Subject: Waterproof steering servo for our rock crawlers

Hello,

We build radio-controlled rock crawlers and need a waterproof digital steering servo for the top model. Owners wedge the front wheels between stones and hold full lock, which stalls or burns ordinary servos. We expect to take 2,000 a year.

At 7.4 V it should give 4.6 N·m at stall and turn 60° in 0.09 s. Typical crawling asks for 1.5 N·m for half the time. Travel is 90° each way. If the signal or the controller fails, the output must not pass 105° from neutral, even with the power off. Our horns are 20 to 25 mm long.

It drops into the standard 40 × 20 mm servo bay, which is open low down at the output end for the lead. The mounting holes are 4.5 mm on 49.5 × 10 mm. The output axis is on the centre line, 10 mm from the end of the bay. We have 34 mm below the mounting face and 17 mm above it to the top of the output. The horn fits a 25-tooth spline, 5.9 mm across, held by an M3 screw. Please keep the mass under 95 g.

Supply is 4.8 to 7.4 V through a three-way JR-type plug at 2.54 mm pitch, whose contacts carry 3 A continuously. The command is the usual servo pulse.

The servo lives in mud, grit and spray. By waterproof we mean IP54; we don't ask for diving.

It sells as a premium part, so we can accept a works cost of about 70 euros, tooling for the first year included.

Regards,
Purchasing, vehicle division

---

**What full lock between two stones demands**

1. **Loads.** On a 20 mm horn, stall is 4.61 N·m / 0.020 m = 230 N of side pull at the spline. The speed is 60° / 0.09 s = 667°/s, or 111 rpm. Stall sizes teeth and shafts; 1.5 N·m at half duty sizes the heat.

2. **Motor.** I choose a bought coreless motor, 17 × 20 mm, 28,000 rpm free and 28 mN·m at stall. A brushless motor would avoid brush wear, but needs a three-phase bridge and rotor sensing, which work against the 70 euros. The motor stands upright at the end away from the output, so every axis is parallel and all gears are spur gears. Lying down, it would need an angle drive.

**Getting 235:1 into a 20 mm width**

3. **Four meshes.** 28,000 / 235 = 119 rpm before drag, against the 111 needed. Three equal stages would be 6.2:1 each: an 11-tooth pinion of module 0.5 would then need a 68-tooth wheel, 34 mm across. Four stages fit:

| Mesh | Teeth | Module | Centres, mm |
|---|---|---|---|
| Motor to first | 8:49 | 0.3 | 8.55 |
| First to second | 15:49 | 0.3 | 9.6 |
| Second to third | 10:38 | 0.4 | 9.6 |
| Third to output | 11:34 | 0.5 | 11.25 |

   The output wheel is 17.5 mm across its tips and leaves a 0.95 mm case wall each side. The first and third gears share one axis, which saves length. Three hobs cut all eight gears.

4. **Tooth material.** The last mesh carries 4.61 N·m / 8.5 mm = 542 N on a 4.5 mm face. That is 542 / (4.5 × 0.5) = 240 MPa before the tooth-form factor, and roughly 600 to 700 MPa after it. Case-hardened 16MnCr5 endures about 900 MPa there one way, but only about 600 MPa when steering reverses the load. Life under repeated stalls, flanks included, has to be worked out; the face may have to be wider. The motor pinion carries only 25.5 mN·m / 1.2 mm = 21 N and has a 1 mm bore too small to grind, so it is tempered 42CrMo4.

5. **The third pinion is its own shaft.** Its two tooth loads, taken as adding, are 577 + 209 = 786 N. Loads inside the train are worked back from the output without gear losses, which add about 7% per mesh toward the motor. The lower bush takes about 314 N. At the lower fillet that gives 314 N × 4.4 mm / 2.6 mm³ = about 530 MPa in a 2.98 mm journal. The core yields at about 600 MPa, so fatigue at this 0.3 mm fillet has to be worked out too. A 2 mm shaft would see 3.3 times the 530 MPa, about 1,750 MPa. The journals run in phosphor bronze, and the first gear turns freely on the lower one.

6. **The second gear.** It turns on a fixed 1.97 mm pin below and on its own journal above. The pin's boss bridges the motor pinion, so the second wheel is shaped like a hat that covers the boss.

**Holding the horn, stopping it and reading it**

7. **Output bearings.** Two 6 × 13 × 3.5 ball bearings carry the output, one in the top case and one inside the gear's skirt on a hollow spigot of the deck. The spigot leaves the axis open for the sensor drive. At stall the mesh puts 577 × 6.95 / 9.7 = 410 N on the lower bearing. A 20 mm horn pulling the worst way raises that to about 550 N, and the upper one to 530 N, against a static rating of 440 N. At 1.5 N·m the loads are a third of that. Nothing larger fits, so the overload at stall stays open: bearings of a higher static rating, or bronze bushes, must take their place before release.

8. **End stop.** A solid tongue under the gear's skirt runs in an arc groove of the deck and stops the output at ±95° without power. A stop in software would not work with the power off. At each end of the groove the tongue meets a hardened pin, the same part as the second gear's. On bare aluminium, stall would press with 640 N / 2.5 mm² = 256 MPa, and 6061-T6 yields at about 275 MPa. The pin spreads the load over 1.97 × 3.15 mm, which makes 103 MPa. The tongue's root sees about 450 MPa, below the 600 MPa or so at which its core yields. The pins' seats clear the threads of the top screws by 1.4 mm.

9. **Position sensor.** A 220° potentiometer lies under the deck in line with the output, driven by an acetal coupler on crush ribs. A magnet and Hall chip would not wear, but the potentiometer is the cheaper unit and covers the 190° between stops.

**A case that sheds heat and keeps mud out**

10. **Three parts, milled from 6061-T6 and anodised.** The motor, sensor and board are fitted to the middle case from below, the gears from above. Zinc die castings would turn about 34 g of case into about 82 g and break the mass limit. Aluminium castings need three dies paid for by 2,000 sets a year, and the seats would still need milling. Milling asks for open pockets and rounded inside corners, with seats that belong together cut in one set-up.

11. **Seals.** There are nine O-rings: one round each case lip, one on the output shaft and one under each of the six case screws. The lead leaves through a closed port below the lip, so the lower ring has metal behind it all round. A nitrile grommet and silicone sealant close the port.

12. **Screws.** Two M1.6 × 16 screws hold the top case to the middle one, so the gear room stays shut while the electronics are open. Four M2 × 30 screws then clamp all three parts.

**Ten amps through a three-amp plug**

13. **Current limit.** Stall draws about 10 A. The controller allows it for 0.6 s, then holds the current to 2.3 A rms. The rated torque takes 3.3 A, which at half duty is 3.3 / √2 = 2.3 A rms. That leaves about 3.6 W in the cold winding (2.33² × 0.67 Ω), and 4.3 W at 70 °C, where copper resists 18% more. The bridge sits under the board and presses 0.3 mm into a 1 mm silicone pad on the cover. The drive cuts out at 70 °C. If the controller itself fails with the bridge on, nothing limits the 7.4 V × 10 A = 74 W, which could start a fire. The board needs a fuse that passes the 0.6 s of stall and opens soon after; its rating has to be worked out. The model that follows doesn't have this fuse and can't be released without it.

14. **Wiring.** The lead has three 1.5 mm cores with a service loop inside, so the cover can stand off while they are soldered. Three thin wires with slack join the potentiometer to a keyed plug on the board.

**Making**
- Case parts: milled, anodised, seats masked.
- Output gear and pinions: turned and hobbed. The 16MnCr5 ones are case-hardened and ground. The output spline is broached.
- Wheels: turned, broached, hobbed, hardened, ground flat. Each toothed hole is pressed on its pinion's turned-down teeth.
- End pins: turned from 100Cr6, hardened, ground.
- Bushes: turned from phosphor bronze, sized after pressing.
- Coupler: injection-moulded acetal. Grommet: compression-moulded nitrile.
- Thermal pad and label: die-cut. Board: four-layer FR4, reflowed and varnished.
- Bought: motor, potentiometer, ball bearings, screws, O-rings, connectors.

**Assembly and service**
1. Press the deck bush into the middle case and bond in the three end pins, one for the second gear and two for the stop. Press the two pin bushes into the top case. Size the bushes. Press the three wheels on their pinions and ream the second pinion's bore again.
2. Press the pinion on the motor; fit the motor from below and its two screws from above.
3. Put the coupler on the potentiometer, screw this under the deck and turn the tab along the case.
4. Add the greased first gear, second gear, output gear at neutral with its lower bearing, and third gear.
5. Fit the shaft ring and upper bearing in the top case, lay the case ring, close, and fit the two top screws.
6. Draw the lead through the seated grommet with sealant and solder it to the board. Plug in the sensor, screw the board to its post and solder the motor terminals.
7. Lay the pad and lower ring, close the cover and tighten the four long screws. Calibrate, leak-test and label.

For service, the four long screws open the electronics; the two top screws then open the gears. Pressed gears are replaced as pairs.

**Check against the brief**
- Stall torque 4.6 N·m: to be tested. 25.5 mN·m × 235 × 0.77 = 4.61 N·m, which falls short if the gears are less than 77% efficient; a stronger motor would then be needed. It lasts 0.6 s; at full lock held longer, the current limit leaves about 1.5 × 2.3 / 3.3 = 1.0 N·m.
- 0.09 s for 60°: to be tested; drag and the run-up from rest may add only 6 ms to the 0.084 s at free speed. The run-up has to be worked out from the rotor's inertia; it may call for a faster motor.
- 1.5 N·m for half the time: missed on the bare case, which should shed about 4 W at 70 °C, against 4.3 W in the winding. The servo's mount must carry off the rest, or the drive cuts out, at held full lock too. Whether the mount is metal has to be asked; if not, a motor with less loss is needed. This is to be tested in the vehicle.
- Travel ±90°: met. Never past 105°: met at stall, stop at 95°, where the pins press the aluminium with 103 MPa of the 275 MPa at which it yields. Not shown for a hit at full speed, which a failed controller can cause and which presses harder. Its peak load on pins, tongue and teeth has to be worked out before release, and repeated hits are to be tested.
- Holes, output position, spline, M3 thread and plug: met. The 4.5 mm holes break out at the ear ends, with mouths 2.4 mm wide.
- Bay: met for a bay of full size, with the lead low down at the output end. A 40 × 20 mm body would have no play in it, so the body is 39.8 × 19.8 mm, which leaves 0.1 mm each side. The side walls are then only 0.45 mm thick at the case seals, so there is little more to take off. A bay 0.2 mm under size would not take the case; the bay's tolerance has to be asked for.
- Supply of 4.8 to 7.4 V and servo pulse: to be tested.
- Below and above the mounting face: met, 30.8 and 15.0 mm.
- Mass under 95 g: not shown. The design figure is 82 g, but a rougher sum by groups of parts gives 87 g before the lead, whose three cores add about 6 g, so 93 g in all. A full 40 × 20 mm body with a solid roof would make it 95 g. The smaller body saves 1.2 g of aluminium, and two slots inside the roof save 0.9 g and cost milling time. The sum is rough, so the parts' masses have to be worked out from the model, and a finished servo must be weighed.
- Plug contacts, 3 A continuous: met, 2.3 A rms; 10 A passes for 0.6 s at stall and should warm them by 23 K, which the plug's maker has to confirm.
- IP54: to be tested. Immersion is not claimed.
- 70 euros: not costed; quotes for the parts have to be asked for. Served by milling without casting dies, three shared hobs, the brushed motor and the potentiometer.

Weak spots still open: the output bearings exceed their static rating by up to a quarter at stall, the lower bush sees about 75 MPa there, and brushes and potentiometer wear. The life of bush, brushes and potentiometer has to be worked out and tested. Free play at the output, estimated at 0.6°, has to be measured.

design.py (build123d, millimetres) builds the pieces and their assembly, and ends with product, the parts list, where each made piece names the folder of its shop programs. Its other words: bodies: what moves as one, the first standing still; joins: how the copies of a body hold; joints: a tree, each at 0 in the pose drawn; couples: gears, screws, belts and cables; cables: drawn only; order: each copy with the way it comes from, and how far; show: about six seconds of the product at work; in_place: wound, tied or threaded where it sits; yearly: how many are made in a year; spec: the ratings, loads, sizes and flows of such a product; drives: what moves each axis. Part 1 of 2:

FILE: design.py
"""Waterproof standard-size digital steering servo: 4.6 N m, 0.09 s for 60 degrees at 7.4 V."""
from collections import namedtuple
from math import acos, cos, pi, radians, sin, sqrt, tan

from build123d import *

# ---- Case, outside. Mount: standard servo, four 4.5 holes on 49.5 x 10 round a 40 x 20 bay.
LENGTH, WIDTH, CORNER_R, FOOT_CHAMFER = 39.8, 19.8, 2.2, 0.3  # 0.1 of play each side in the bay
Z_LOWER_SEAM, Z_UPPER_SEAM, Z_EAR, Z_EAR_TOP = 5.5, 28.5, 30.8, 33
Z_SHOULDER, Z_PLATEAU, Z_BOSS, Z_SPLINE_TOP = 39.2, 41.2, 42, 45.8
EAR_SPAN, EAR_R, MOUNT_D, MOUNT_ALONG, MOUNT_ACROSS = 53.3, 2.5, 4.5, 49.5, 10
SHOULDER_CHAMFER, SHOULDER_R = 0.8, 5
PLATEAU_FROM, PLATEAU_TO, PLATEAU_W, PLATEAU_CHAMFER = -16, 18.6, 16.4, 0.7
PLATEAU_NOSE_R, PLATEAU_TAIL_R = 6.8, 2.6
BOSS_D, BOSS_CHAMFER = 12.8, 0.2
LABEL_X, LABEL_L, LABEL_W, LABEL_R, LABEL_T = -7.2, 15, 13.8, 1.4, 0.15

# ---- Gear train, 235:1. Tooth counts and places inside
Gear = namedtuple("Gear", "module teeth shift backlash")
PRESSURE_ANGLE, BACKLASH, TOPPING, TOOTH_CHAMFER = 20, 0.02, 0.1, 0.15  # a pinion's tips are topped by a tenth of the module


def gear_pair(module, few, many, shift, backlash=BACKLASH):
    return Gear(module, few, shift, backlash), Gear(module, many, -shift, backlash)


MOTOR_PINION, FIRST_WHEEL = gear_pair(0.3, 8, 49, 0.5)
FIRST_PINION, SECOND_WHEEL = gear_pair(0.3, 15, 49, 0.6)
SECOND_PINION, THIRD_WHEEL = gear_pair(0.4, 10, 38, 0.5)
THIRD_PINION, OUTPUT_WHEEL = gear_pair(0.5, 11, 34, 0.5, BACKLASH / 2)


def centres(pinion, wheel):
    return pinion.module * (pinion.teeth + wheel.teeth) / 2


def tip_r(gear):
    return gear.module * (gear.teeth / 2 + 1 + gear.shift - (TOPPING if gear.shift > 0 else 0))


def root_r(gear):
    return gear.module * (gear.teeth / 2 - 1.25 + gear.shift)


X_OUTPUT = 10
X_CENTRE = X_OUTPUT - centres(THIRD_PINION, OUTPUT_WHEEL)
X_END = X_CENTRE - centres(SECOND_PINION, THIRD_WHEEL)
X_MOTOR = X_CENTRE - centres(MOTOR_PINION, FIRST_WHEEL)
FIRST_FACE, SECOND_FACE, THIRD_FACE, OUTPUT_FACE = 1.4, 1.7, 2.3, 4.5
END_FLOAT, FACE_GAP = 0.05, 0.35  # with every float taken up, wheels that overlap stay 0.2 apart
Z_FIRST, Z_OUTPUT = 25.6, 29.6  # undersides of the wheels
Z_SECOND, Z_THIRD = Z_FIRST + FIRST_FACE + FACE_GAP, Z_OUTPUT + OUTPUT_FACE + FACE_GAP
Z_THIRD_PINION, Z_GEAR_TOP = Z_SECOND + SECOND_FACE + FACE_GAP, Z_THIRD + THIRD_FACE
PINION_PROUD = 0.2  # the second pinion stands above the third wheel, whose teeth pass under its bush
Z_SECOND_TOP = Z_GEAR_TOP + PINION_PROUD
Z_MOTOR_PINION, MOTOR_PINION_L = 24.8, 2.4
HAT_D, HAT_RECESS_D, HAT_ROOF = 9, 7, 2.5  # the second wheel covers the end pin's boss
FIRST_PINION_L, THIRD_PINION_L = Z_THIRD_PINION - END_FLOAT - Z_FIRST, Z_GEAR_TOP - Z_THIRD_PINION
SECOND_PINION_L = HAT_ROOF + FACE_GAP + THIRD_FACE + PINION_PROUD
HAT_RECESS = Z_SECOND_TOP - SECOND_PINION_L - Z_SECOND
FIRST_STUB_D, SECOND_STUB_D, THIRD_STUB_D, STUB_PRESS, STUB_ROOM, STUB_SINK = 4.9, 4.5, 5.9, 0.015, 0.12, 0.15  # tight on the flanks only
# The third pinion is cut on its shaft, which runs in bronze at both ends; the first gear turns on its lower journal.
AXLE_D, AXLE_CHAMFER, AXLE_FILLET, TOP_AXLE_L, LOW_AXLE_L, FIRST_BORE = 2.98, 0.2, 0.3, 2.95, 5.6, 3.01
BUSH_BORE, BUSH_SEAT_D, BUSH_PRESS, BUSH_CHAMFER, PIN_BUSH_L, DECK_BUSH_L, BUSH_FLANGE_D = 3, 4.5, 0.03, 0.2, 3, 1.9, 5.6
BUSH_DRILL, REAMER_RUN = 3.9, 0.6  # the blind seats are reamed; the drilled end is the bush's shoulder and holds grease
# The second pinion's soft end turns on the end pin, and its hard end has a ground journal instead of a bore
PIN_BORE, PIN_D, PIN_CHAMFER, END_PIN_L, Z_END_PIN, END_BORE_L, END_DRILL, END_DRILL_L = 2, 1.97, 0.1, 6, 28.1, 2.6, 1.9, 3.1

# ---- Output. Horn face: 25T servo spline, 5.9 across, with an M3 thread.
SPLINE_TEETH, SPLINE_D, SPLINE_ROOT_D, SPLINE_LAND, SPLINE_CHAMFER = 25, 5.9, 5.3, 0.1, 0.2
HORN_THREAD, HORN_THREAD_L, HORN_DRILL, HORN_DRILL_L, HORN_SINK_D = 3, 6.5, 2.5, 8, 3.5
# Two open 618/6, the largest that the boss and the output gear take: 440 N static each. At stall the mesh puts 410 N on the lower one;
# a 20 mm horn that pulls the worst way makes that 550 N, and 530 N on the upper one. At the rated load it is a third of that.
Bearing = namedtuple("Bearing", "bore outside width")
BEARING, Z_LOWER_BEARING, Z_UPPER_BEARING = Bearing(6, 13, 3.5), Z_SECOND, 37.05
BEARING_PRESS, BEARING_PLAY = 0.01, 0.01  # each is pressed in by its outer ring, and slips over its journal
COLLAR_D, COLLAR_FILLET, SHAFT_HOLE_D, SKIRT_D, RELIEF_D, RELIEF_DEPTH = 6.6, 0.5, 6.2, 15.2, 11, 0.2
SLOT_L, SLOT_W, SLOT_DEPTH, SLOT_OFFSET = 2.3, 1.7, 1.7, 0.3  # off centre, so that the coupler goes in one way only
TRAVEL, STOP_ANGLE = 90, 95  # each way from neutral
# A tongue of the gear's skirt runs in a groove of the deck; its hollow ends meet a hardened pin at each end of the groove.
STOP_R, STOP_GROOVE_W, TONGUE_ANGLE, TONGUE_L, HOLLOW_ANGLE = 7.2, 2.6, 16, 3.5, 26

# ---- Case, inside: lips, glands, deck and pockets
REBATE_INSET, REBATE_R, REBATE_DEPTH, LIP_H, LIP_PLAY, LEAD_IN, SEAT_LEAD_IN = 0.9, 1.5, 1.6, 1.5, 0.03, 0.2, 0.3
CASE_CORD, GLAND_W, GLAND_DEPTH, GLAND_LEAD_IN, LIP_NOTCH_W = 0.6, 0.45, 0.75, 0.15, 6
SHAFT_CORD, SHAFT_GLAND_D, Z_SHAFT_GLAND = 0.8, 7.3, 41.5
Z_FLOOR, TRAY_L, TRAY_W, TRAY_CORNER, TRAY_R = 0.8, 35.7, 16.4, 4.9, 3.1
Z_POT, Z_MOTOR, Z_DECK, Z_ROOF = 20.4, 23.6, Z_FIRST - FACE_GAP, Z_GEAR_TOP + FACE_GAP
BAY_FROM, BAY_TO, BAY_W, BAY_CORNER, BAY_R = -9.5, 18.6, 17.6, 5.4, 3.1
GEAR_ROOM, MOTOR_BORE_D, PILOT_DEPTH, PINION_ROOM_D, Z_PINION_ROOM = 0.2, 17.2, 0.9, 3.9, 27.4
END_BOSS_D, END_VENT_D, SPIGOT_COLLAR_D, SPIGOT_BORE_D, Z_COUPLER_ROOM = 6.2, 1.6, 6.9, 3.5, 25
ROOM_FROM, ROOM_W, ROOM_R = -16, 17.5, 6
POCKET_X, POCKET_Y, POCKET_L, POCKET_W, POCKET_DEPTH = -6.55, 5.3, 15.9, 3.8, 2.9  # two slots lighten the roof beside the bush seats
POST_AT, POST_D = (0.3, -4.7), 3.4  # the board is screwed to this post

# ---- Screws. ISO 4762 socket caps, ISO 7045 pan heads; each case screw has an O-ring under its head.
Screw = namedtuple("Screw", "d pitch length head_d head_h drive clear")
TOP_SCREW = Screw(1.6, 0.35, 16, 3, 1.6, 1.5, 1.7)
CASE_SCREW = Screw(2, 0.4, 30, 3.8, 2, 1.5, 2.2)
MOTOR_SCREW = BOARD_SCREW = Screw(1.6, 0.35, 4, 3.2, 1.3, 1.7, 1.8)
POT_SCREW = Screw(2, 0.4, 4, 4, 1.6, 2.2, 2.2)
TOP_SCREWS = [(3.5, side * 7.8) for side in (-1, 1)]
CASE_SCREWS = [(end * 17.4, side * 7.4) for end in (-1, 1) for side in (-1, 1)]
Z_TOP_SCREW, SCALLOP_D, TOP_CORD, TOP_GLAND_D, TOP_GLAND_H = 39, 3.8, 0.4, 2.55, 0.32
Z_CASE_SCREW, COUNTERBORE_D, SCREW_CORD, SCREW_GLAND_D, SCREW_GLAND_H, CASE_THREAD_L = 3.6, 4, 0.5, 3.2, 0.4, 4.3
Z_TOP_THREAD, TOP_THREAD_L, POT_THREAD_L, POST_THREAD_L, TAP_RUN = 26, 3.7, 3.7, 3.9, 0.7

# ---- Motor, potentiometer, coupler and board
MOTOR_D, MOTOR_L, MOTOR_CAP_D, MOTOR_CAP_L, MOTOR_PILOT_D, MOTOR_PILOT_H = 17, 20, 15.6, 3.6, 5, 0.8
MOTOR_SHAFT_D, MOTOR_TIP_D, MOTOR_PCD, MOTOR_THREAD_L, MOTOR_TAB_D, MOTOR_TAB_L, MOTOR_TAB_PITCH = 1.5, 1, 10, 2.8, 1, 1.5, 11
MOTOR_FLAT, MOTOR_PRESS = 0.4, 0.01
MOTOR_SCREWS = [(X_MOTOR, side * MOTOR_PCD / 2) for side in (-1, 1)]
MOTOR_TABS = [(X_MOTOR, side * MOTOR_TAB_PITCH / 2) for side in (-1, 1)]
POT_W, POT_H, POT_PILOT_D, POT_PILOT_H, POT_EAR, POT_EAR_T, PILOT_PLAY = 10, 4.5, 6, 1, (-7.2, 3.5), 1, 0.04
POT_SHAFT_D, POT_FLAT, POT_SHAFT_L, POT_LUG_X, POT_LUG_PITCH, POT_LUG_L = 3, 0.8, 3.6, 3.5, 2.5, 2
POT_SCREW_AT = (X_OUTPUT + POT_EAR[0], POT_EAR[1])
Z_COUPLER, CUP_D, CUP_H, SOCKET_DEPTH, STEM_D, STEM_FLOAT, TAB_H, DRAFT = 21.6, 5.2, 3.2, 2.4, 3.2, 0.2, 1.5, 0.5
COUPLER_PLAY, RIB_D, RIB_CRUSH, RIB_COUNT, RIB_BLEND, STEM_FILLET = 0.04, 0.6, 0.08, 8, 0.2, 0.6
# The post alone sets the board's height: the motor's terminals slide in their holes until they are soldered, and the cover stays clear.
Z_BOARD, BOARD_T, BOARD_FROM, BOARD_TO, BOARD_W, BOARD_CORNER, BOARD_TAB_HOLE = 2.5, 0.8, -17.4, 14.2, 15.8, 4.5, 1.2
Z_BOARD_TOP = Z_BOARD + BOARD_T
LEAD_PAD_X, LEAD_PAD_PITCH, LEAD_HOLE = 3.2, 2.7, 1.2
# The potentiometer's connector: JST SH, three ways at 1.0, top entry.
SH_AT, SH_PITCH, SH_L, SH_W, SH_H, SH_PLUG_L, SH_PLUG_W, SH_FLOOR, SH_MATED_H = (0.4, 5.85), 1, 5, 2.9, 4.25, 4, 2, 1.3, 6.3
SH_KEY_W, SH_PLAY = 0.5, 0.05
PAD_T, PAD_PLAY = 1, 0.15  # soft gap filler, which the bridge presses in by 0.3

# ---- Lead and plug. Plug face: JR servo connector, three sockets at 2.54.
WIRE_D, SENSE_WIRE_D, Z_LEAD, LOOP_R = 1.5, 0.8, 3.6, 4.6
PORT_W, PORT_H, KEEPER_W, KEEPER_L, KEEPER_R = 6, 2.8, 8.6, 3.4, 1.3  # the lead's port in the cover, under the lip
GROMMET_SQUEEZE, LEAD_SQUEEZE, LEAD_WEB, FLANGE_T, FLANGE_H = 0.15, 0.1, 0.4, 1.2, 4.8
BOOT_L, BOOT_W, BOOT_H, BOOT_TIP_W, BOOT_TIP_H = 3.5, 6.8, 3.6, 5.8, 2.8
PLUG_L, PLUG_W, PLUG_T, PLUG_PITCH, PLUG_KEY, PLUG_KEY_L, CAVITY = 14.5, 8, 2.6, 2.54, 0.6, 9, 1.8
WINDOW_FROM, WINDOW_L, LATCH_L, LATCH_W, LATCH_FIELD_DEPTH, CONTACT_L = 8.6, 2.2, 2.8, 1.2, 0.25, 12
PLUG_AT, PLUG_HEADING, PLUG_DIP = (100.5, -19.6), -37, 5
TIE_AT, TIE_HEADING, TIE_D, TIE_W, TIE_H, TIE_PITCH = (69.4, -4.4), -64, 1.6, 11.4, 6.4, 2.2

FROM_BASE = (Align.CENTER, Align.CENTER, Align.MIN)
FROM_TOP = (Align.CENTER, Align.CENTER, Align.MAX)


def level(z):
    return Plane.XY.offset(z)


def at_level(points, z):
    return [(x, y, z) for x, y in points]


# ---- Outlines
def body_outline():
    with BuildSketch() as outline:
        RectangleRounded(LENGTH, WIDTH, CORNER_R)
    return outline.sketch


def ear_outline():
    with BuildSketch() as outline:
        RectangleRounded(EAR_SPAN, WIDTH, EAR_R)
    return outline.sketch


def shoulder_outline(grow=0.0):
    with BuildSketch() as outline:
        RectangleRounded(LENGTH - 2 * (SHOULDER_CHAMFER - grow), WIDTH - 2 * (SHOULDER_CHAMFER - grow), SHOULDER_R + grow)
    return outline.sketch


def plateau_outline():
    with BuildSketch() as outline:
        with Locations(((PLATEAU_FROM + PLATEAU_TO) / 2, 0)):
            Rectangle(PLATEAU_TO - PLATEAU_FROM, PLATEAU_W)
        fillet(outline.vertices().group_by(Axis.X)[-1], PLATEAU_NOSE_R)
        fillet(outline.vertices().group_by(Axis.X)[0], PLATEAU_TAIL_R)
    return outline.sketch


def rebate_outline(grow=0.0):
    """The rebate of a case joint; the lip is a little smaller, the seal's gland larger."""
    with BuildSketch() as outline:
        RectangleRounded(LENGTH - 2 * (REBATE_INSET - grow), WIDTH - 2 * (REBATE_INSET - grow), REBATE_R + grow)
    return outline.sketch


def octagon(start, end, width, corner, radius, ends=(0, -1)):
    """A rectangle whose corners are cut off for the case screws, at one end or both."""
    with BuildSketch() as outline:
        with Locations(((start + end) / 2, 0)):
            Rectangle(end - start, width)
        chamfer([vertex for n in ends for vertex in outline.vertices().group_by(Axis.X)[n]], corner)
        fillet(outline.vertices(), radius)
    return outline.sketch


def tray_outline(inset=0.0):
    return octagon(inset - TRAY_L / 2, TRAY_L / 2 - inset, TRAY_W - 2 * inset, TRAY_CORNER - inset / 2, TRAY_R)


def bay_outline():
    """A rib of the side wall stays standing in the bay; the board's post hangs from it."""
    with BuildSketch() as outline:
        add(octagon(BAY_FROM, BAY_TO, BAY_W, BAY_CORNER, BAY_R, ends=[-1]))
        SlotCenterPoint((POST_AT[0], -BAY_W / 2), POST_AT, POST_D, mode=Mode.SUBTRACT)
        fillet(outline.vertices().group_by(Axis.Y)[0].sort_by_distance((*POST_AT, 0))[:2], BAY_R)
    return outline.sketch


def board_outline():
    return octagon(BOARD_FROM, BOARD_TO, BOARD_W, BOARD_CORNER, TRAY_R, ends=[0])


def port_outline(grow=0.0):
    with BuildSketch() as outline:
        SlotOverall(PORT_W + 2 * grow, PORT_H + 2 * grow)
    return outline.sketch


X_KEEPER = LENGTH / 2 - (WIDTH - TRAY_W) / 2  # the wall that the grommet's flange hooks behind


def keeper_outline():
    with BuildSketch() as outline:
        with Locations((X_KEEPER - KEEPER_L / 2, 0)):
            RectangleRounded(KEEPER_L, KEEPER_W, KEEPER_R)
    return outline.sketch


def deck_pocket_outline():
    """Room for the first and second wheel, round the end pin's boss."""
    with BuildSketch() as outline:
        with Locations((X_END, 0)):
            Circle(tip_r(SECOND_WHEEL) + GEAR_ROOM)
            Circle(END_BOSS_D / 2, mode=Mode.SUBTRACT)
        with Locations((X_CENTRE, 0)):
            Circle(tip_r(FIRST_WHEEL) + GEAR_ROOM)
    return outline.sketch


OUTPUT_ROOM_D, SKIRT_ROOM_D = 2 * (tip_r(OUTPUT_WHEEL) + GEAR_ROOM), 2 * STOP_R + STOP_GROOVE_W


def gear_room_outline():
    """Room under the roof for the second gear's hub, the third wheel and the output gear; the top screws pass through it."""
    with BuildSketch() as outline:
        with Locations((ROOM_FROM, 0)):
            Rectangle(X_OUTPUT - ROOM_FROM, ROOM_W, align=(Align.MIN, Align.CENTER))
        fillet(outline.vertices().group_by(Axis.X)[0], ROOM_R)
        with Locations((X_OUTPUT, 0)):
            Circle(OUTPUT_ROOM_D / 2)
    return outline.sketch


def low_lip_outline():
    """Round the output gear's teeth the lip is only as high as its seal needs."""
    with BuildSketch() as outline:
        with Locations((X_OUTPUT, 0)):
            Circle(OUTPUT_ROOM_D / 2)
            Rectangle(LIP_NOTCH_W, WIDTH)
            Rectangle(WIDTH / 2, LIP_NOTCH_W, align=(Align.MIN, Align.CENTER))
    return outline.sketch


def stop_arc(angle):
    """The stop's groove about the output's axis, or a short length of it for the tongue."""
    with BuildSketch() as outline:
        with BuildLine(mode=Mode.PRIVATE):
            path = CenterArc((0, 0), STOP_R, -angle, 2 * angle)
        SlotArc(path, STOP_GROOVE_W)
    return outline.sketch


def polar(radius, angle):
    return radius * cos(angle), radius * sin(angle)


def stop_ends(angle):
    """The two places on the stop's circle that stand at this angle from its middle."""
    return [polar(STOP_R, radians(side * angle)) for side in (-1, 1)]


def tooth_outline(gear, tip, thinner=0.0, room=0.0):
    """Involute teeth up to the radius tip, with rounded roots; one tooth points along +x. room raises the roots and crowns the tips."""
    alpha, pitch = radians(PRESSURE_ANGLE), 2 * pi / gear.teeth
    base = gear.module * gear.teeth / 2 * cos(alpha)
    root = root_r(gear) + room
    foot = root + gear.module / 4
    thickness = gear.module * (pi / 2 + 2 * gear.shift * tan(alpha)) - gear.backlash - thinner

    def half(radius):
        roll = acos(min(base / radius, 1))
        return thickness / (gear.module * gear.teeth) + tan(alpha) - alpha - tan(roll) + roll

    start = max(base, foot)
    radii = [start + (tip - start) * share for share in (0, 0.15, 0.4, 0.7, 1)]
    with BuildSketch() as outline:
        with BuildLine():
            for turn in (n * pitch for n in range(gear.teeth)):
                for side in (-1, 1):
                    Spline([polar(r, turn + side * half(r)) for r in radii])
                    if foot < base:
                        Line(polar(foot, turn + side * half(base)), polar(base, turn + side * half(base)))
                ThreePointArc(polar(tip, turn - half(tip)), polar(tip + room, turn), polar(tip, turn + half(tip)))
                ThreePointArc(polar(foot, turn + half(start)), polar(root, turn + pitch / 2), polar(foot, turn + pitch - half(start)))
        make_face()
    return outline.sketch


def tooth_gaps(gear):
    with BuildSketch() as gaps:
        Circle(tip_r(gear) + 1)
        add(tooth_outline(gear, tip_r(gear) + gear.module / 20), mode=Mode.SUBTRACT)
    return gaps.sketch


def stub_socket(pinion, stub_d):
    """The toothed hole of a wheel, tight on the flanks of its pinion's shortened teeth."""
    return tooth_outline(pinion, (stub_d + STUB_ROOM) / 2, STUB_PRESS, STUB_ROOM)


def spline_outline():
    """Straight flanks, with a land at each tip and root; the tips are left to the turned shaft."""
    pitch, half_land = 2 * pi / SPLINE_TEETH, SPLINE_LAND / SPLINE_D
    tip, root = SPLINE_D / 2, SPLINE_ROOT_D / 2
    tooth = [(root, half_land - pitch / 2), (tip, -half_land), (tip + SPLINE_LAND / 2, 0), (tip, half_land), (root, pitch / 2 - half_land)]
    with BuildSketch() as outline:
        Polygon([polar(radius, n * pitch + angle) for n in range(SPLINE_TEETH) for radius, angle in tooth], align=None)
    return outline.sketch


def spline_gaps():
    with BuildSketch() as gaps:
        Circle(SPLINE_D / 2 + 1)
        add(spline_outline(), mode=Mode.SUBTRACT)
    return gaps.sketch


def flatted(diameter, flat):
    with BuildSketch() as outline:
        Circle(diameter / 2)
        with Locations((0, flat)):
            Rectangle(diameter, diameter, align=(Align.CENTER, Align.MIN), mode=Mode.SUBTRACT)
    return outline.sketch


def section(points):
    """Half of a round piece's section, from (radius, z) points."""
    with BuildSketch(Plane.XZ) as half:
        with BuildLine():
            Polyline(points, close=True)
        make_face()
    return half.sketch


def tapped_section(screw, thread_l):
    """A blind tapped hole going up from z = 0, with the tap drill's run and point."""
    core = (screw.d - screw.pitch) / 2
    return section([(0, 0), (screw.d / 2, 0), (screw.d / 2, thread_l), (core, thread_l), (core, thread_l + TAP_RUN),
                    (0, thread_l + TAP_RUN + core / tan(radians(70)))])


def tapped_hole(screw, thread_l):
    with BuildPart() as hole:
        revolve(tapped_section(screw, thread_l), Axis.Z)
    return hole.part


def seat_mouth(diameter, size=SEAT_LEAD_IN):
    """The lead-in of a bore that goes up from z = 0."""
    with BuildPart() as mouth:
        Cone(diameter / 2 + size, diameter / 2, size, align=FROM_BASE)
    return mouth.part


# ---- Case
Z_REBATE_ROOF, Z_UPPER_LIP = Z_UPPER_SEAM + REBATE_DEPTH, Z_UPPER_SEAM + LIP_H
Z_LOW_LIP, Z_OUTPUT_DECK = Z_UPPER_SEAM + GLAND_DEPTH + 0.1, Z_LOWER_BEARING - FACE_GAP
Z_STOP_GROOVE = Z_LOWER_BEARING - TONGUE_L - GEAR_ROOM
Z_BEARING_SEAT, BEARING_SEAT_D = Z_UPPER_BEARING + BEARING.width, BEARING.outside - BEARING_PRESS
Z_RELIEF = Z_BEARING_SEAT + RELIEF_DEPTH
Z_DECK_BUSH, ROOF_BUSHES = Z_FIRST - END_FLOAT, [(X_CENTRE, 0, Z_GEAR_TOP + END_FLOAT), (X_END, 0, Z_SECOND_TOP + END_FLOAT)]  # their thrust faces
Z_DECK_SEAT = Z_DECK_BUSH - DECK_BUSH_L - GEAR_ROOM
Z_END_BOSS = Z_SECOND + HAT_RECESS - END_FLOAT
Z_SPIGOT, JOURNAL_D = Z_LOWER_BEARING + BEARING.width - 0.1, BEARING.bore - BEARING_PLAY
MOUNT_HOLES = [(end * MOUNT_ALONG / 2, side * MOUNT_ACROSS / 2) for end in (-1, 1) for side in (-1, 1)]
STOP_PINS = [(X_OUTPUT + x, y) for x, y in stop_ends(STOP_ANGLE + HOLLOW_ANGLE)]


def make_top_case():
    with BuildPart() as case:
        extrude(level(Z_UPPER_SEAM) * body_outline(), Z_SHOULDER - Z_UPPER_SEAM)
        extrude(level(Z_SHOULDER) * shoulder_outline(), Z_UPPER_SEAM - Z_SHOULDER, taper=-45, mode=Mode.INTERSECT)
        extrude(level(Z_EAR) * ear_outline(), Z_EAR_TOP - Z_EAR)
        with Locations(*at_level(MOUNT_HOLES, Z_EAR)):
            Cylinder(MOUNT_D / 2, Z_EAR_TOP - Z_EAR, align=FROM_BASE, mode=Mode.SUBTRACT)
        extrude(level(Z_SHOULDER) * plateau_outline(), Z_PLATEAU - Z_SHOULDER)
        with Locations(*at_level(TOP_SCREWS, Z_TOP_SCREW)):
            Cylinder(SCALLOP_D / 2, Z_PLATEAU - Z_TOP_SCREW, align=FROM_BASE, mode=Mode.SUBTRACT)
        chamfer(case.edges().group_by(Axis.Z)[-1], PLATEAU_CHAMFER)
        with Locations((X_OUTPUT, 0, Z_PLATEAU)):
            Cylinder(BOSS_D / 2, Z_BOSS - Z_PLATEAU, align=FROM_BASE)
        chamfer(case.edges().group_by(Axis.Z)[-1], BOSS_CHAMFER)
        # Joint and gear room
        extrude(level(Z_UPPER_SEAM) * rebate_outline(), REBATE_DEPTH, mode=Mode.SUBTRACT)
        extrude(level(Z_UPPER_SEAM) * rebate_outline(GLAND_W), GLAND_DEPTH, mode=Mode.SUBTRACT)
        chamfer(case.faces().sort_by(Axis.Z)[0].inner_wires()[0].edges(), GLAND_LEAD_IN)
        extrude(level(Z_UPPER_SEAM) * gear_room_outline(), Z_ROOF - Z_UPPER_SEAM, mode=Mode.SUBTRACT)
        with BuildSketch(level(Z_ROOF)), Locations((POCKET_X, -POCKET_Y), (POCKET_X, POCKET_Y)):
            SlotOverall(POCKET_L, POCKET_W)
        extrude(amount=POCKET_DEPTH, mode=Mode.SUBTRACT)
        with Locations((X_OUTPUT, 0, Z_ROOF)):
            for diameter, top in ((BEARING_SEAT_D, Z_BEARING_SEAT), (RELIEF_D, Z_RELIEF), (SHAFT_GLAND_D, Z_SHAFT_GLAND), (SHAFT_HOLE_D, Z_BOSS)):
                Cylinder(diameter / 2, top - Z_ROOF, align=FROM_BASE, mode=Mode.SUBTRACT)
            add(seat_mouth(BEARING_SEAT_D), mode=Mode.SUBTRACT)
        with Locations((X_OUTPUT, 0, Z_RELIEF)):
            add(seat_mouth(SHAFT_GLAND_D, GLAND_LEAD_IN), mode=Mode.SUBTRACT)
        with Locations(*ROOF_BUSHES):
            Cylinder(BUSH_SEAT_D / 2, PIN_BUSH_L, align=FROM_BASE, mode=Mode.SUBTRACT)
            Cylinder(BUSH_DRILL / 2, PIN_BUSH_L + REAMER_RUN, align=FROM_BASE, mode=Mode.SUBTRACT)
        with Locations((X_CENTRE, 0, Z_ROOF), (X_END, 0, Z_ROOF)):
            add(seat_mouth(BUSH_SEAT_D), mode=Mode.SUBTRACT)
        with Locations(*at_level(CASE_SCREWS, Z_REBATE_ROOF)):
            add(tapped_hole(CASE_SCREW, CASE_THREAD_L), mode=Mode.SUBTRACT)
        with Locations(*at_level(TOP_SCREWS, Z_TOP_SCREW)):
            CounterBoreHole(TOP_SCREW.clear / 2, TOP_GLAND_D / 2, TOP_GLAND_H, Z_TOP_SCREW - Z_ROOF)
    return case.part


def make_middle_case():
    with BuildPart() as case:
        extrude(level(Z_LOWER_SEAM) * body_outline(), Z_UPPER_SEAM - Z_LOWER_SEAM)
        # Gear deck
        extrude(level(Z_UPPER_SEAM) * rebate_outline(-LIP_PLAY), LIP_H)
        chamfer(case.edges().group_by(Axis.Z)[-1], LEAD_IN)
        extrude(level(Z_LOW_LIP) * low_lip_outline(), LIP_H, mode=Mode.SUBTRACT)
        extrude(Pos(X_OUTPUT, 0, Z_STOP_GROOVE) * stop_arc(STOP_ANGLE + TONGUE_ANGLE), Z_LOW_LIP - Z_STOP_GROOVE, dir=(0, 0, 1), mode=Mode.SUBTRACT)
        with Locations((X_OUTPUT, 0, Z_OUTPUT_DECK)):
            Cylinder(SKIRT_ROOM_D / 2, Z_LOW_LIP - Z_OUTPUT_DECK, align=FROM_BASE, mode=Mode.SUBTRACT)
            Cylinder(SPIGOT_COLLAR_D / 2, Z_LOWER_BEARING - Z_OUTPUT_DECK, align=FROM_BASE)
            Cylinder(JOURNAL_D / 2, Z_SPIGOT - Z_OUTPUT_DECK, align=FROM_BASE)
        chamfer(case.edges().group_by(Axis.Z)[-1], LEAD_IN)
        with Locations((X_END, 0, Z_DECK)):
            Cylinder(END_BOSS_D / 2, Z_END_BOSS - Z_DECK, align=FROM_BASE)
        extrude(level(Z_DECK) * deck_pocket_outline(), Z_END_BOSS - Z_DECK, mode=Mode.SUBTRACT)
        with Locations(*at_level(STOP_PINS, Z_OUTPUT_DECK)):
            Hole(PIN_BORE / 2, END_PIN_L)
        with Locations((X_END, 0, Z_END_BOSS)):
            CounterBoreHole(END_VENT_D / 2, PIN_BORE / 2, Z_END_BOSS - Z_END_PIN, Z_END_BOSS - Z_DECK)
            add(seat_mouth(PIN_BORE, LEAD_IN), rotation=(180, 0, 0), mode=Mode.SUBTRACT)
        with Locations((X_CENTRE, 0, Z_DECK)):
            Hole(BUSH_SEAT_D / 2, Z_DECK - Z_DECK_SEAT)
            add(seat_mouth(BUSH_SEAT_D), rotation=(180, 0, 0), mode=Mode.SUBTRACT)
        # Joint, motor bore and sensor bay
        extrude(level(Z_LOWER_SEAM) * rebate_outline(), REBATE_DEPTH, mode=Mode.SUBTRACT)
        extrude(level(Z_LOWER_SEAM) * rebate_outline(GLAND_W), GLAND_DEPTH, mode=Mode.SUBTRACT)
        chamfer(case.faces().sort_by(Axis.Z)[0].inner_wires()[0].edges(), GLAND_LEAD_IN)
        extrude(level(Z_LOWER_SEAM) * bay_outline(), Z_POT - Z_LOWER_SEAM, mode=Mode.SUBTRACT)
        for x, diameter, top in ((X_MOTOR, MOTOR_BORE_D, Z_MOTOR), (X_MOTOR, MOTOR_PILOT_D, Z_MOTOR + PILOT_DEPTH),
                                 (X_MOTOR, PINION_ROOM_D, Z_PINION_ROOM), (X_OUTPUT, POT_PILOT_D, Z_COUPLER_ROOM),
                                 (X_OUTPUT, SPIGOT_BORE_D, Z_SPIGOT)):
            with Locations((x, 0, Z_LOWER_SEAM)):
                Cylinder(diameter / 2, top - Z_LOWER_SEAM, align=FROM_BASE, mode=Mode.SUBTRACT)
        for x, diameter, mouth in ((X_MOTOR, MOTOR_PILOT_D, Z_MOTOR), (X_OUTPUT, POT_PILOT_D, Z_POT), (X_OUTPUT, SPIGOT_BORE_D, Z_COUPLER_ROOM)):
            with Locations((x, 0, mouth)):
                add(seat_mouth(diameter), mode=Mode.SUBTRACT)
        with Locations(*at_level(MOTOR_SCREWS, Z_DECK)):
            Hole(MOTOR_SCREW.clear / 2, Z_DECK - Z_MOTOR)
        with Locations(*at_level(CASE_SCREWS, Z_UPPER_LIP)):
            Hole(CASE_SCREW.clear / 2, Z_UPPER_LIP - Z_LOWER_SEAM)
        with Locations(*at_level(TOP_SCREWS, Z_TOP_THREAD)):  # their threads begin below the thin lip
            Cylinder(TOP_SCREW.clear / 2, Z_UPPER_LIP - Z_TOP_THREAD, align=FROM_BASE, mode=Mode.SUBTRACT)
        with Locations(*[Location(at, (180, 0, 0)) for at in at_level(TOP_SCREWS, Z_TOP_THREAD)]):
            add(tapped_hole(TOP_SCREW, TOP_THREAD_L), mode=Mode.SUBTRACT)
        with Locations((*POT_SCREW_AT, Z_POT)):
            add(tapped_hole(POT_SCREW, POT_THREAD_L), mode=Mode.SUBTRACT)
        with Locations((*POST_AT, Z_BOARD_TOP)):
            Cylinder(POST_D / 2, Z_LOWER_SEAM + REBATE_DEPTH - Z_BOARD_TOP, align=FROM_BASE)
            add(tapped_hole(BOARD_SCREW, POST_THREAD_L), mode=Mode.SUBTRACT)
    return case.part


Z_LOWER_LIP = Z_LOWER_SEAM + LIP_H


def make_bottom_cover():
    with BuildPart() as cover:
        extrude(body_outline(), Z_LOWER_SEAM)
        chamfer(cover.edges().group_by(Axis.Z)[0], FOOT_CHAMFER)
        # Lip, tray, the lead's port and screw seats
        extrude(level(Z_LOWER_SEAM) * rebate_outline(-LIP_PLAY), LIP_H)
        chamfer(cover.edges().group_by(Axis.Z)[-1], LEAD_IN)
        extrude(level(Z_FLOOR) * tray_outline(), Z_LOWER_LIP, mode=Mode.SUBTRACT)
        extrude(level(Z_FLOOR) * keeper_outline(), Z_LOWER_LIP, mode=Mode.SUBTRACT)
        extrude(Plane.YZ.offset(X_KEEPER) * Pos(0, Z_LEAD) * port_outline(), LENGTH / 2 - X_KEEPER, mode=Mode.SUBTRACT)
        with Locations(*at_level(CASE_SCREWS, 0)):
            for diameter, top in ((COUNTERBORE_D, Z_CASE_SCREW), (SCREW_GLAND_D, Z_CASE_SCREW + SCREW_GLAND_H),
                                  (CASE_SCREW.clear, Z_LOWER_LIP)):
                Cylinder(diameter / 2, top, align=FROM_BASE, mode=Mode.SUBTRACT)
    return cover.part


def make_label():
    with BuildPart() as label:
        with BuildSketch():
            RectangleRounded(LABEL_L, LABEL_W, LABEL_R)
        extrude(amount=LABEL_T)
    return label.part


# ---- Gears. A profile is the outside of the turned blank, as (radius, z) from its lower end upward.
def rim_profile(radius, height, edge=TOOTH_CHAMFER):
    return [(radius - edge, 0), (radius, edge), (radius, height - edge), (radius - edge, height)]


def pinion_profile(gear, length, stub_d, stub_l):
    """The stub, on which the wheel sits, is at the top."""
    shoulder = length - stub_l
    return [(tip_r(gear) - TOOTH_CHAMFER, 0), (tip_r(gear), TOOTH_CHAMFER), (tip_r(gear), shoulder), (stub_d / 2, shoulder),
            (stub_d / 2, length - TOOTH_CHAMFER), (stub_d / 2 - TOOTH_CHAMFER, length)]


MOTOR_PINION_PROFILE = rim_profile(tip_r(MOTOR_PINION), MOTOR_PINION_L)
FIRST_PINION_PROFILE = pinion_profile(FIRST_PINION, FIRST_PINION_L, FIRST_STUB_D, FIRST_FACE)
SECOND_PINION_PROFILE = pinion_profile(SECOND_PINION, SECOND_PINION_L, SECOND_STUB_D, HAT_ROOF)
THIRD_PINION_PROFILE = pinion_profile(THIRD_PINION, THIRD_PINION_L, THIRD_STUB_D, THIRD_FACE)
FIRST_WHEEL_PROFILE = rim_profile(tip_r(FIRST_WHEEL), FIRST_FACE, TOOTH_CHAMFER / 2)
SECOND_WHEEL_PROFILE = (rim_profile(tip_r(SECOND_WHEEL), SECOND_FACE) + [(HAT_D / 2, SECOND_FACE)]
                        + rim_profile(HAT_D / 2, HAT_RECESS + HAT_ROOF, LEAD_IN)[2:])
THIRD_WHEEL_PROFILE = rim_profile(tip_r(THIRD_WHEEL), THIRD_FACE)
SKIRT_H, COLLAR_TOP, SPLINE_FROM, OUTPUT_L = (z - Z_LOWER_BEARING for z in (Z_OUTPUT, Z_UPPER_BEARING - END_FLOAT, Z_BOSS, Z_SPLINE_TOP))
RIM_TOP = SKIRT_H + OUTPUT_FACE
SKIRT_PROFILE = [(SKIRT_D / 2, -TONGUE_L), (SKIRT_D / 2, SKIRT_H)]
OUTPUT_RIM_PROFILE = [(r, SKIRT_H + z) for r, z in rim_profile(tip_r(OUTPUT_WHEEL), OUTPUT_FACE)]
SHAFT_PROFILE = [(COLLAR_D / 2, COLLAR_TOP), (JOURNAL_D / 2, COLLAR_TOP), (JOURNAL_D / 2, SPLINE_FROM - 2 * LEAD_IN),
                 (SPLINE_D / 2, SPLINE_FROM - LEAD_IN), *rim_profile(SPLINE_D / 2, OUTPUT_L, SPLINE_CHAMFER)[2:]]


def blank(profile, bore=0.0):
    return section([(bore / 2, profile[0][1]), *profile, (bore / 2, profile[-1][1])])


def pinion_part(gear, profile):
    with BuildPart() as pinion:
        revolve(blank(profile), Axis.Z)
        extrude(tooth_gaps(gear), profile[-1][1], mode=Mode.SUBTRACT)
    return pinion.part


def wheel_part(gear, profile, pinion, stub_d):
    """The pinion goes in from the top, where the toothed hole is countersunk."""
    height = profile[-1][1]
    with BuildPart() as wheel:
        revolve(blank(profile), Axis.Z)
        extrude(tooth_gaps(gear), height, mode=Mode.SUBTRACT)
        with Locations((0, 0, height)):
            CounterSinkHole(root_r(pinion), stub_d / 2 + STUB_SINK, height, 90)
        extrude(stub_socket(pinion, stub_d), height, mode=Mode.SUBTRACT)
    return wheel.part


def axle(length, root_fillet=0.0):
    """A pinion's ground journal, going up from z = 0."""
    with BuildPart() as journal:
        with BuildSketch(Plane.XZ):
            Rectangle(AXLE_D / 2, length, align=(Align.MIN, Align.MIN))
            if root_fillet:
                Rectangle(AXLE_D / 2 + root_fillet, root_fillet, align=(Align.MIN, Align.MIN))
                with Locations((AXLE_D / 2 + root_fillet, root_fillet)):
                    Circle(root_fillet, mode=Mode.SUBTRACT)
        revolve(axis=Axis.Z)
        chamfer(journal.edges().group_by(Axis.Z)[-1], AXLE_CHAMFER)
    return journal.part


def make_motor_pinion():
    with BuildPart() as pinion:
        add(pinion_part(MOTOR_PINION, MOTOR_PINION_PROFILE))
        extrude(flatted(MOTOR_TIP_D, MOTOR_FLAT), MOTOR_PINION_L, mode=Mode.SUBTRACT)
    return pinion.part


def make_first_pinion():
    with BuildPart() as pinion:
        add(pinion_part(FIRST_PINION, FIRST_PINION_PROFILE))
        Hole(FIRST_BORE / 2)
        add(seat_mouth(FIRST_BORE, AXLE_FILLET), mode=Mode.SUBTRACT)
    return pinion.part


def make_second_pinion():
    with BuildPart() as pinion:
        add(pinion_part(SECOND_PINION, SECOND_PINION_PROFILE))
        add(axle(TOP_AXLE_L), rotation=(180, 0, 0))
        with Locations((0, 0, SECOND_PINION_L)):
            Cylinder(PIN_BORE / 2, END_BORE_L, align=FROM_TOP, mode=Mode.SUBTRACT)
            Cylinder(END_DRILL / 2, END_DRILL_L, align=FROM_TOP, mode=Mode.SUBTRACT)
    return pinion.part


def make_third_pinion():
    """At stall the two meshes push it with 790 N: 530 MPa of bending at the lower shoulder, and up to 75 MPa on the bushes."""
    with BuildPart() as pinion:
        add(pinion_part(THIRD_PINION, THIRD_PINION_PROFILE))
        add(axle(LOW_AXLE_L, AXLE_FILLET), rotation=(180, 0, 0))
        with Locations((0, 0, THIRD_PINION_L)):
            add(axle(TOP_AXLE_L, AXLE_FILLET))
    return pinion.part


def make_first_wheel():
    return wheel_part(FIRST_WHEEL, FIRST_WHEEL_PROFILE, FIRST_PINION, FIRST_STUB_D)


def make_second_wheel():
    with BuildPart() as wheel:
        add(wheel_part(SECOND_WHEEL, SECOND_WHEEL_PROFILE, SECOND_PINION, SECOND_STUB_D))
        Cylinder(HAT_RECESS_D / 2, HAT_RECESS, align=FROM_BASE, mode=Mode.SUBTRACT)
    return wheel.part


def make_third_wheel():
    return wheel_part(THIRD_WHEEL, THIRD_WHEEL_PROFILE, THIRD_PINION, THIRD_STUB_D)


def slot_outline(grow=0.0):
    with BuildSketch() as outline:
        with Locations((SLOT_OFFSET, 0)):
            SlotOverall(SLOT_L + 2 * grow, SLOT_W + 2 * grow)
    return outline.sketch


SLOT_FROM, TONGUE_BORE = BEARING.width + RELIEF_DEPTH, BEARING_SEAT_D + 2 * SEAT_LEAD_IN
RECESS_PROFILE = [(TONGUE_BORE / 2, -TONGUE_L), (TONGUE_BORE / 2, 0), (BEARING_SEAT_D / 2, SEAT_LEAD_IN), (BEARING_SEAT_D / 2, BEARING.width),
                  (RELIEF_D / 2, BEARING.width), (RELIEF_D / 2, SLOT_FROM)]


def make_output_gear():
    with BuildPart() as gear:
        revolve(blank([*SKIRT_PROFILE, *OUTPUT_RIM_PROFILE, (COLLAR_D / 2, RIM_TOP), *SHAFT_PROFILE]), Axis.Z)
        on_rim = gear.edges().filter_by_position(Axis.Z, RIM_TOP - LEAD_IN / 2, RIM_TOP + LEAD_IN / 2).filter_by(GeomType.CIRCLE)
        fillet(on_rim.sort_by(SortBy.RADIUS)[0], COLLAR_FILLET)
        extrude(level(SKIRT_H) * tooth_gaps(OUTPUT_WHEEL), OUTPUT_FACE, mode=Mode.SUBTRACT)
        extrude(level(SPLINE_FROM) * spline_gaps(), OUTPUT_L - SPLINE_FROM, mode=Mode.SUBTRACT)
        with Locations((0, 0, OUTPUT_L)):
            CounterSinkHole(HORN_THREAD / 2, HORN_SINK_D / 2, HORN_THREAD_L, 90)
            Hole(HORN_DRILL / 2, HORN_DRILL_L)
        # Bearing recess, sensor slot and the stop's tongue
        revolve(blank(RECESS_PROFILE), Axis.Z, mode=Mode.SUBTRACT)
        extrude(level(SLOT_FROM) * slot_outline(), SLOT_DEPTH, mode=Mode.SUBTRACT)
        extrude(level(SLOT_FROM) * slot_outline(LEAD_IN), LEAD_IN, taper=45, mode=Mode.SUBTRACT)
        with BuildSketch():
            Circle(SKIRT_ROOM_D / 2 + 1)
            add(stop_arc(TONGUE_ANGLE), mode=Mode.SUBTRACT)
            with Locations(*stop_ends(HOLLOW_ANGLE)):
                Circle(PIN_BORE / 2)
        extrude(amount=-TONGUE_L, mode=Mode.SUBTRACT)
    return gear.part


def make_end_pin():
    with BuildPart() as pin:
        Cylinder(PIN_D / 2, END_PIN_L, align=FROM_BASE)
        chamfer(pin.edges().filter_by(GeomType.CIRCLE), PIN_CHAMFER)
    return pin.part


BUSH_R, BUSH_FLANGE_T = (BUSH_SEAT_D + BUSH_PRESS) / 2, Z_DECK_BUSH - Z_DECK
PIN_BUSH_PROFILE = rim_profile(BUSH_R, PIN_BUSH_L, BUSH_CHAMFER)
DECK_BUSH_PROFILE = [(BUSH_FLANGE_D / 2, 0), (BUSH_FLANGE_D / 2, BUSH_FLANGE_T), (BUSH_R, BUSH_FLANGE_T),
                     *rim_profile(BUSH_R, DECK_BUSH_L, BUSH_CHAMFER)[2:]]


def make_pin_bush():
    with BuildPart() as bush:
        revolve(blank(PIN_BUSH_PROFILE), Axis.Z)
        with Locations((0, 0, PIN_BUSH_L)):
            CounterSinkHole(BUSH_BORE / 2, BUSH_BORE / 2 + AXLE_FILLET, PIN_BUSH_L, 90)
    return bush.part


def make_deck_bush():
    with BuildPart() as bush:
        revolve(blank(DECK_BUSH_PROFILE, BUSH_BORE), Axis.Z)
        add(seat_mouth(BUSH_BORE, LEAD_IN), mode=Mode.SUBTRACT)
    return bush.part


STEM_TOP = Z_LOWER_BEARING + SLOT_FROM - STEM_FLOAT - Z_COUPLER


def rib_centres(outline, side):
    """Crush ribs that press on an outline from outside (side 1) or from inside (side -1)."""
    path = outline.wire().offset_2d(side * (RIB_D / 2 - RIB_CRUSH))
    return [path.position_at(n / RIB_COUNT) for n in range(RIB_COUNT)]


def tab_outline():
    centres = rib_centres(slot_outline(), -1)
    with BuildSketch() as outline:
        with BuildLine():
            Polyline(centres, close=True)
        make_face()
        with Locations(*centres):
            Circle(RIB_D / 2)
        offset(amount=RIB_BLEND)
        offset(amount=-RIB_BLEND)
    return outline.sketch


def socket_outline():
    shaft = flatted(POT_SHAFT_D, POT_FLAT)
    with BuildSketch() as outline:
        offset(shaft, COUPLER_PLAY)
        with Locations(*rib_centres(shaft, 1)):
            Circle(RIB_D / 2, mode=Mode.SUBTRACT)
        offset(amount=-RIB_BLEND)
        offset(amount=RIB_BLEND)
    return outline.sketch


def make_coupler():
    """Takes the potentiometer's flatted shaft and is driven by the output gear's slot, both on crush ribs; it is shut in between them."""
    with BuildPart() as coupler:
        with BuildSketch():
            Circle(CUP_D / 2)
        extrude(amount=CUP_H, taper=DRAFT)
        with BuildSketch(level(CUP_H)):
            Circle(STEM_D / 2)
        extrude(amount=STEM_TOP - CUP_H, taper=DRAFT)
        fillet(coupler.edges().filter_by(GeomType.CIRCLE).group_by(Axis.Z)[1].sort_by(SortBy.RADIUS)[0], STEM_FILLET)
        extrude(level(STEM_TOP) * tab_outline(), TAB_H, dir=(0, 0, 1))
        lead_in = level(STEM_TOP + TAB_H) * slot_outline(-LEAD_IN / 2)
        extrude(lead_in, STEM_TOP + TAB_H, dir=(0, 0, -1), taper=-30, mode=Mode.INTERSECT)
        extrude(socket_outline(), SOCKET_DEPTH, dir=(0, 0, 1), mode=Mode.SUBTRACT)
    return coupler.part


# ---- Electrics
def make_board():
    with BuildPart() as board:
        extrude(board_outline(), BOARD_T)
        with Locations(*at_level(MOTOR_TABS, BOARD_T)):
            Hole(BOARD_TAB_HOLE / 2)
        with Locations((*POST_AT, BOARD_T)):
            Hole(BOARD_SCREW.clear / 2)
        with Locations((LEAD_PAD_X, 0, BOARD_T)), GridLocations(0, LEAD_PAD_PITCH, 1, 3):
            Hole(LEAD_HOLE / 2)
    return board.part


def make_thermal_pad():
    """Covers the tray's floor, but for the grommet's flange and the board's screw."""
    with BuildPart() as pad:
        with BuildSketch():
            add(tray_outline(PAD_PLAY))
            split(bisect_by=Plane.YZ.offset(X_KEEPER - FLANGE_T - PAD_PLAY), keep=Keep.BOTTOM)
            SlotCenterPoint((POST_AT[0], -TRAY_W / 2), POST_AT, BOARD_SCREW.head_d + 1, mode=Mode.SUBTRACT)
        extrude(amount=PAD_T)
    return pad.part


def lead_passage():
    """The ribbon's section, a little smaller."""
    with BuildSketch(Plane.YZ.offset(-LENGTH / 4)) as passage:
        with GridLocations(WIRE_D, 0, 3, 1):
            Circle((WIRE_D - LEAD_SQUEEZE) / 2)
        Rectangle(2 * WIRE_D, LEAD_WEB)
    return passage.sketch


def make_grommet():
    """Origin: where the lead leaves the case. It is pushed through the port from inside, until its boot snaps out."""
    inside = X_KEEPER - LENGTH / 2
    with BuildPart() as grommet:
        extrude(Pos(-LENGTH / 2, 0) * keeper_outline(), FLANGE_H / 2, both=True)
        split(bisect_by=Plane.YZ.offset(inside - FLANGE_T), keep=Keep.TOP)
        extrude(Plane.YZ * port_outline(GROMMET_SQUEEZE), inside)
        with BuildSketch(Plane.YZ):
            SlotOverall(BOOT_W, BOOT_H)
        with BuildSketch(Plane.YZ.offset(BOOT_L)):
            SlotOverall(BOOT_TIP_W, BOOT_TIP_H)
        loft()
        extrude(lead_passage(), LENGTH / 2, mode=Mode.SUBTRACT)
    return grommet.part


# ---- Bought units and standard parts
def make_motor():
    """Shell, inner magnet, sleeve bearings and brush cap. Origin: the front face."""
    shaft, can, cap, step = MOTOR_SHAFT_D / 2 + 0.02, MOTOR_D / 2, MOTOR_CAP_D / 2, MOTOR_CAP_L - MOTOR_L
    pilot = (MOTOR_PILOT_D - PILOT_PLAY) / 2
    with BuildPart() as motor:
        revolve(section([(shaft, MOTOR_PILOT_H), (pilot - LEAD_IN, MOTOR_PILOT_H), (pilot, MOTOR_PILOT_H - LEAD_IN), (pilot, 0),
                         (can - 0.4, 0), (can, -0.4), (can, step), (cap, step), (cap, -MOTOR_L), (0, -MOTOR_L), (0, -19),
                         (6.5, -19), (6.5, -16.2), (7.5, -16.2), (7.5, -2.8), (2, -2.8), (2, -3.4), (6.1, -3.4), (6.1, -14.6),
                         (shaft, -14.6), (shaft, -12.6), (1.3, -12.6), (1.3, -1.5), (shaft, -1.5)]), Axis.Z)
        with GridLocations(0, MOTOR_PCD, 1, 2):
            Cylinder(MOTOR_SCREW.d / 2, MOTOR_THREAD_L, align=FROM_TOP, mode=Mode.SUBTRACT)
        with Locations((0, 0, -17.8)), GridLocations(0, 8.2, 1, 2):
            Box(1, 5.1, 1)  # brushes
        with Locations((0, 0, -MOTOR_L)), GridLocations(0, MOTOR_TAB_PITCH, 1, 2):
            Cylinder(MOTOR_TAB_D / 2, MOTOR_TAB_L, align=FROM_TOP)
    return motor.part

def make_motor_rotor():
    """Shaft, commutator and the self-supporting coil cup."""
    shaft, seat = MOTOR_SHAFT_D / 2, Z_MOTOR_PINION - Z_MOTOR
    with BuildPart() as rotor:
        revolve(section([(0, seat), (shaft, seat), (shaft, -14.7), (1.5, -14.7), (1.5, -15), (6.35, -15), (6.35, -3.3), (7.25, -3.3),
                         (7.25, -15.9), (1.5, -15.9), (1.5, -18.6), (shaft, -18.6), (shaft, -18.95), (0, -18.95)]), Axis.Z)
        extrude(level(seat) * flatted(MOTOR_TIP_D + MOTOR_PRESS, MOTOR_FLAT + MOTOR_PRESS / 2), MOTOR_PINION_L)
        chamfer(rotor.edges().group_by(Axis.Z)[-1], PIN_CHAMFER / 2)
    return rotor.part


def make_potentiometer():
    """Origin: on the shaft, in the mounting face."""
    with BuildPart() as pot:
        with BuildSketch():
            RectangleRounded(POT_W, POT_W, 1)
        extrude(amount=-POT_H)
        with BuildSketch():
            SlotCenterPoint((POT_EAR[0] + 1.5, POT_EAR[1] - 0.5), POT_EAR, POT_SCREW.head_d)
            with Locations(POT_EAR):
                Circle(POT_SCREW.clear / 2, mode=Mode.SUBTRACT)
        extrude(amount=-POT_EAR_T)
        Cylinder((POT_PILOT_D - PILOT_PLAY) / 2, POT_PILOT_H, align=FROM_BASE)
        chamfer(pot.edges().group_by(Axis.Z)[-1], LEAD_IN)
        revolve(section([(0, POT_PILOT_H), (POT_SHAFT_D / 2 + 0.02, POT_PILOT_H), (POT_SHAFT_D / 2 + 0.02, -1.45), (4.2, -1.45),
                         (4.2, -3.05), (0, -3.05)]), Axis.Z, mode=Mode.SUBTRACT)
        with Locations((POT_LUG_X, 0, -POT_H)), GridLocations(0, POT_LUG_PITCH, 1, 3):
            Box(0.4, 1.2, POT_LUG_L, align=FROM_TOP)
    return pot.part


def make_potentiometer_shaft():
    with BuildPart() as shaft:
        revolve(section([(0, Z_COUPLER - Z_POT), (POT_SHAFT_D / 2, Z_COUPLER - Z_POT), (POT_SHAFT_D / 2, -1.5), (4, -1.5), (4, -3), (0, -3)]), Axis.Z)
        extrude(flatted(POT_SHAFT_D, POT_FLAT), POT_SHAFT_L)
        chamfer(shaft.edges().group_by(Axis.Z)[-1], LEAD_IN)
    return shaft.part


def sensor_plug_outline(grow=0.0):
    """Two ribs on one side key it."""
    with BuildSketch() as outline:
        Rectangle(SH_PLUG_L + 2 * grow, SH_PLUG_W + 2 * grow)
        with Locations((0, SH_PLUG_W / 2 + grow)):
            Rectangle(SH_PLUG_L - 2 * (SH_KEY_W + grow), SH_KEY_W, mode=Mode.SUBTRACT)
    return outline.sketch


def make_sensor_socket():
    with BuildPart() as socket:
        Box(SH_L, SH_W, SH_H, align=FROM_BASE)
        extrude(level(SH_FLOOR) * sensor_plug_outline(SH_PLAY), SH_H, mode=Mode.SUBTRACT)
    return socket.part


def make_sensor_plug():
    """Origin: on the board, under its socket."""
    with BuildPart() as plug:
        extrude(level(SH_FLOOR) * sensor_plug_outline(), SH_MATED_H - SH_FLOOR)
        with Locations((0, 0, SH_MATED_H)):
            Box(SH_L, SH_PLUG_W, 1, align=FROM_TOP)
            with GridLocations(SH_PITCH, 0, 3, 1):
                Hole(SENSE_WIRE_D / 2, 1.5)
    return plug.part


RING_WALL = (BEARING.outside - BEARING.bore) / 7


def make_bearing_inner():
    with BuildPart() as ring:
        Cylinder(BEARING.bore / 2 + RING_WALL, BEARING.width, align=FROM_BASE)
        Cylinder(BEARING.bore / 2, BEARING.width, align=FROM_BASE, mode=Mode.SUBTRACT)
    return ring.part


def make_bearing_outer():
    rim, top, inside = BEARING.outside / 2, BEARING.width, BEARING.bore / 2 + RING_WALL + 0.03
    with BuildPart() as ring:
        revolve(section([(inside, 0.15), (rim - RING_WALL, 0.15), (rim - RING_WALL, 0), *rim_profile(rim, top, 0.1),
                         (rim - RING_WALL, top), (rim - RING_WALL, top - 0.15), (inside, top - 0.15)]), Axis.Z)
    return ring.part


def screw_shank(screw):
    tip = 0.12 * screw.d
    return [(0, -screw.length), (screw.d / 2 - tip, -screw.length), (screw.d / 2, tip - screw.length), (screw.d / 2, 0), (screw.head_d / 2, 0)]


def cap_screw(screw):
    with BuildPart() as part:
        revolve(section([*screw_shank(screw), *rim_profile(screw.head_d / 2, screw.head_h, screw.head_h / 10)[2:], (0, screw.head_h)]), Axis.Z)
        with BuildSketch(level(screw.head_h)):
            RegularPolygon(screw.drive / 2, 6, major_radius=False)
        extrude(amount=-0.55 * screw.head_h, mode=Mode.SUBTRACT)
    return part.part


def pan_screw(screw):
    with BuildPart() as part:
        revolve(section([*screw_shank(screw), (screw.head_d / 2, screw.head_h), (0, screw.head_h)]), Axis.Z)
        fillet(part.edges().group_by(Axis.Z)[-1], screw.head_h / 2)
        with BuildSketch(level(screw.head_h)):
            Rectangle(screw.drive, screw.drive / 4)
            Rectangle(screw.drive / 4, screw.drive)
        extrude(amount=-0.6 * screw.head_h, mode=Mode.SUBTRACT)
    return part.part


def make_top_screw():
    return cap_screw(TOP_SCREW)


def make_case_screw():
    return cap_screw(CASE_SCREW)


def make_motor_screw():
    return pan_screw(MOTOR_SCREW)


def make_board_screw():
    return pan_screw(BOARD_SCREW)


def make_sensor_screw():
    return pan_screw(POT_SCREW)


def o_ring(bore, cord):
    with BuildPart() as ring:
        Torus((bore + cord) / 2, cord / 2)
    return ring.part


def make_shaft_seal():
    return o_ring(BEARING.bore - 0.2, SHAFT_CORD)


def make_top_screw_seal():
    return o_ring(TOP_SCREW.d, TOP_CORD)


def make_case_screw_seal():
    return o_ring(CASE_SCREW.d, SCREW_CORD)


def make_case_seal():
    """An O-ring as it lies, stretched round a lip."""
    path = rebate_outline((GLAND_W - LIP_PLAY) / 2).wire()
    with BuildPart() as seal:
        with BuildSketch(Plane(path @ 0, z_dir=path % 0)):
            Circle(CASE_CORD / 2)
        sweep(path=path)
    return seal.part
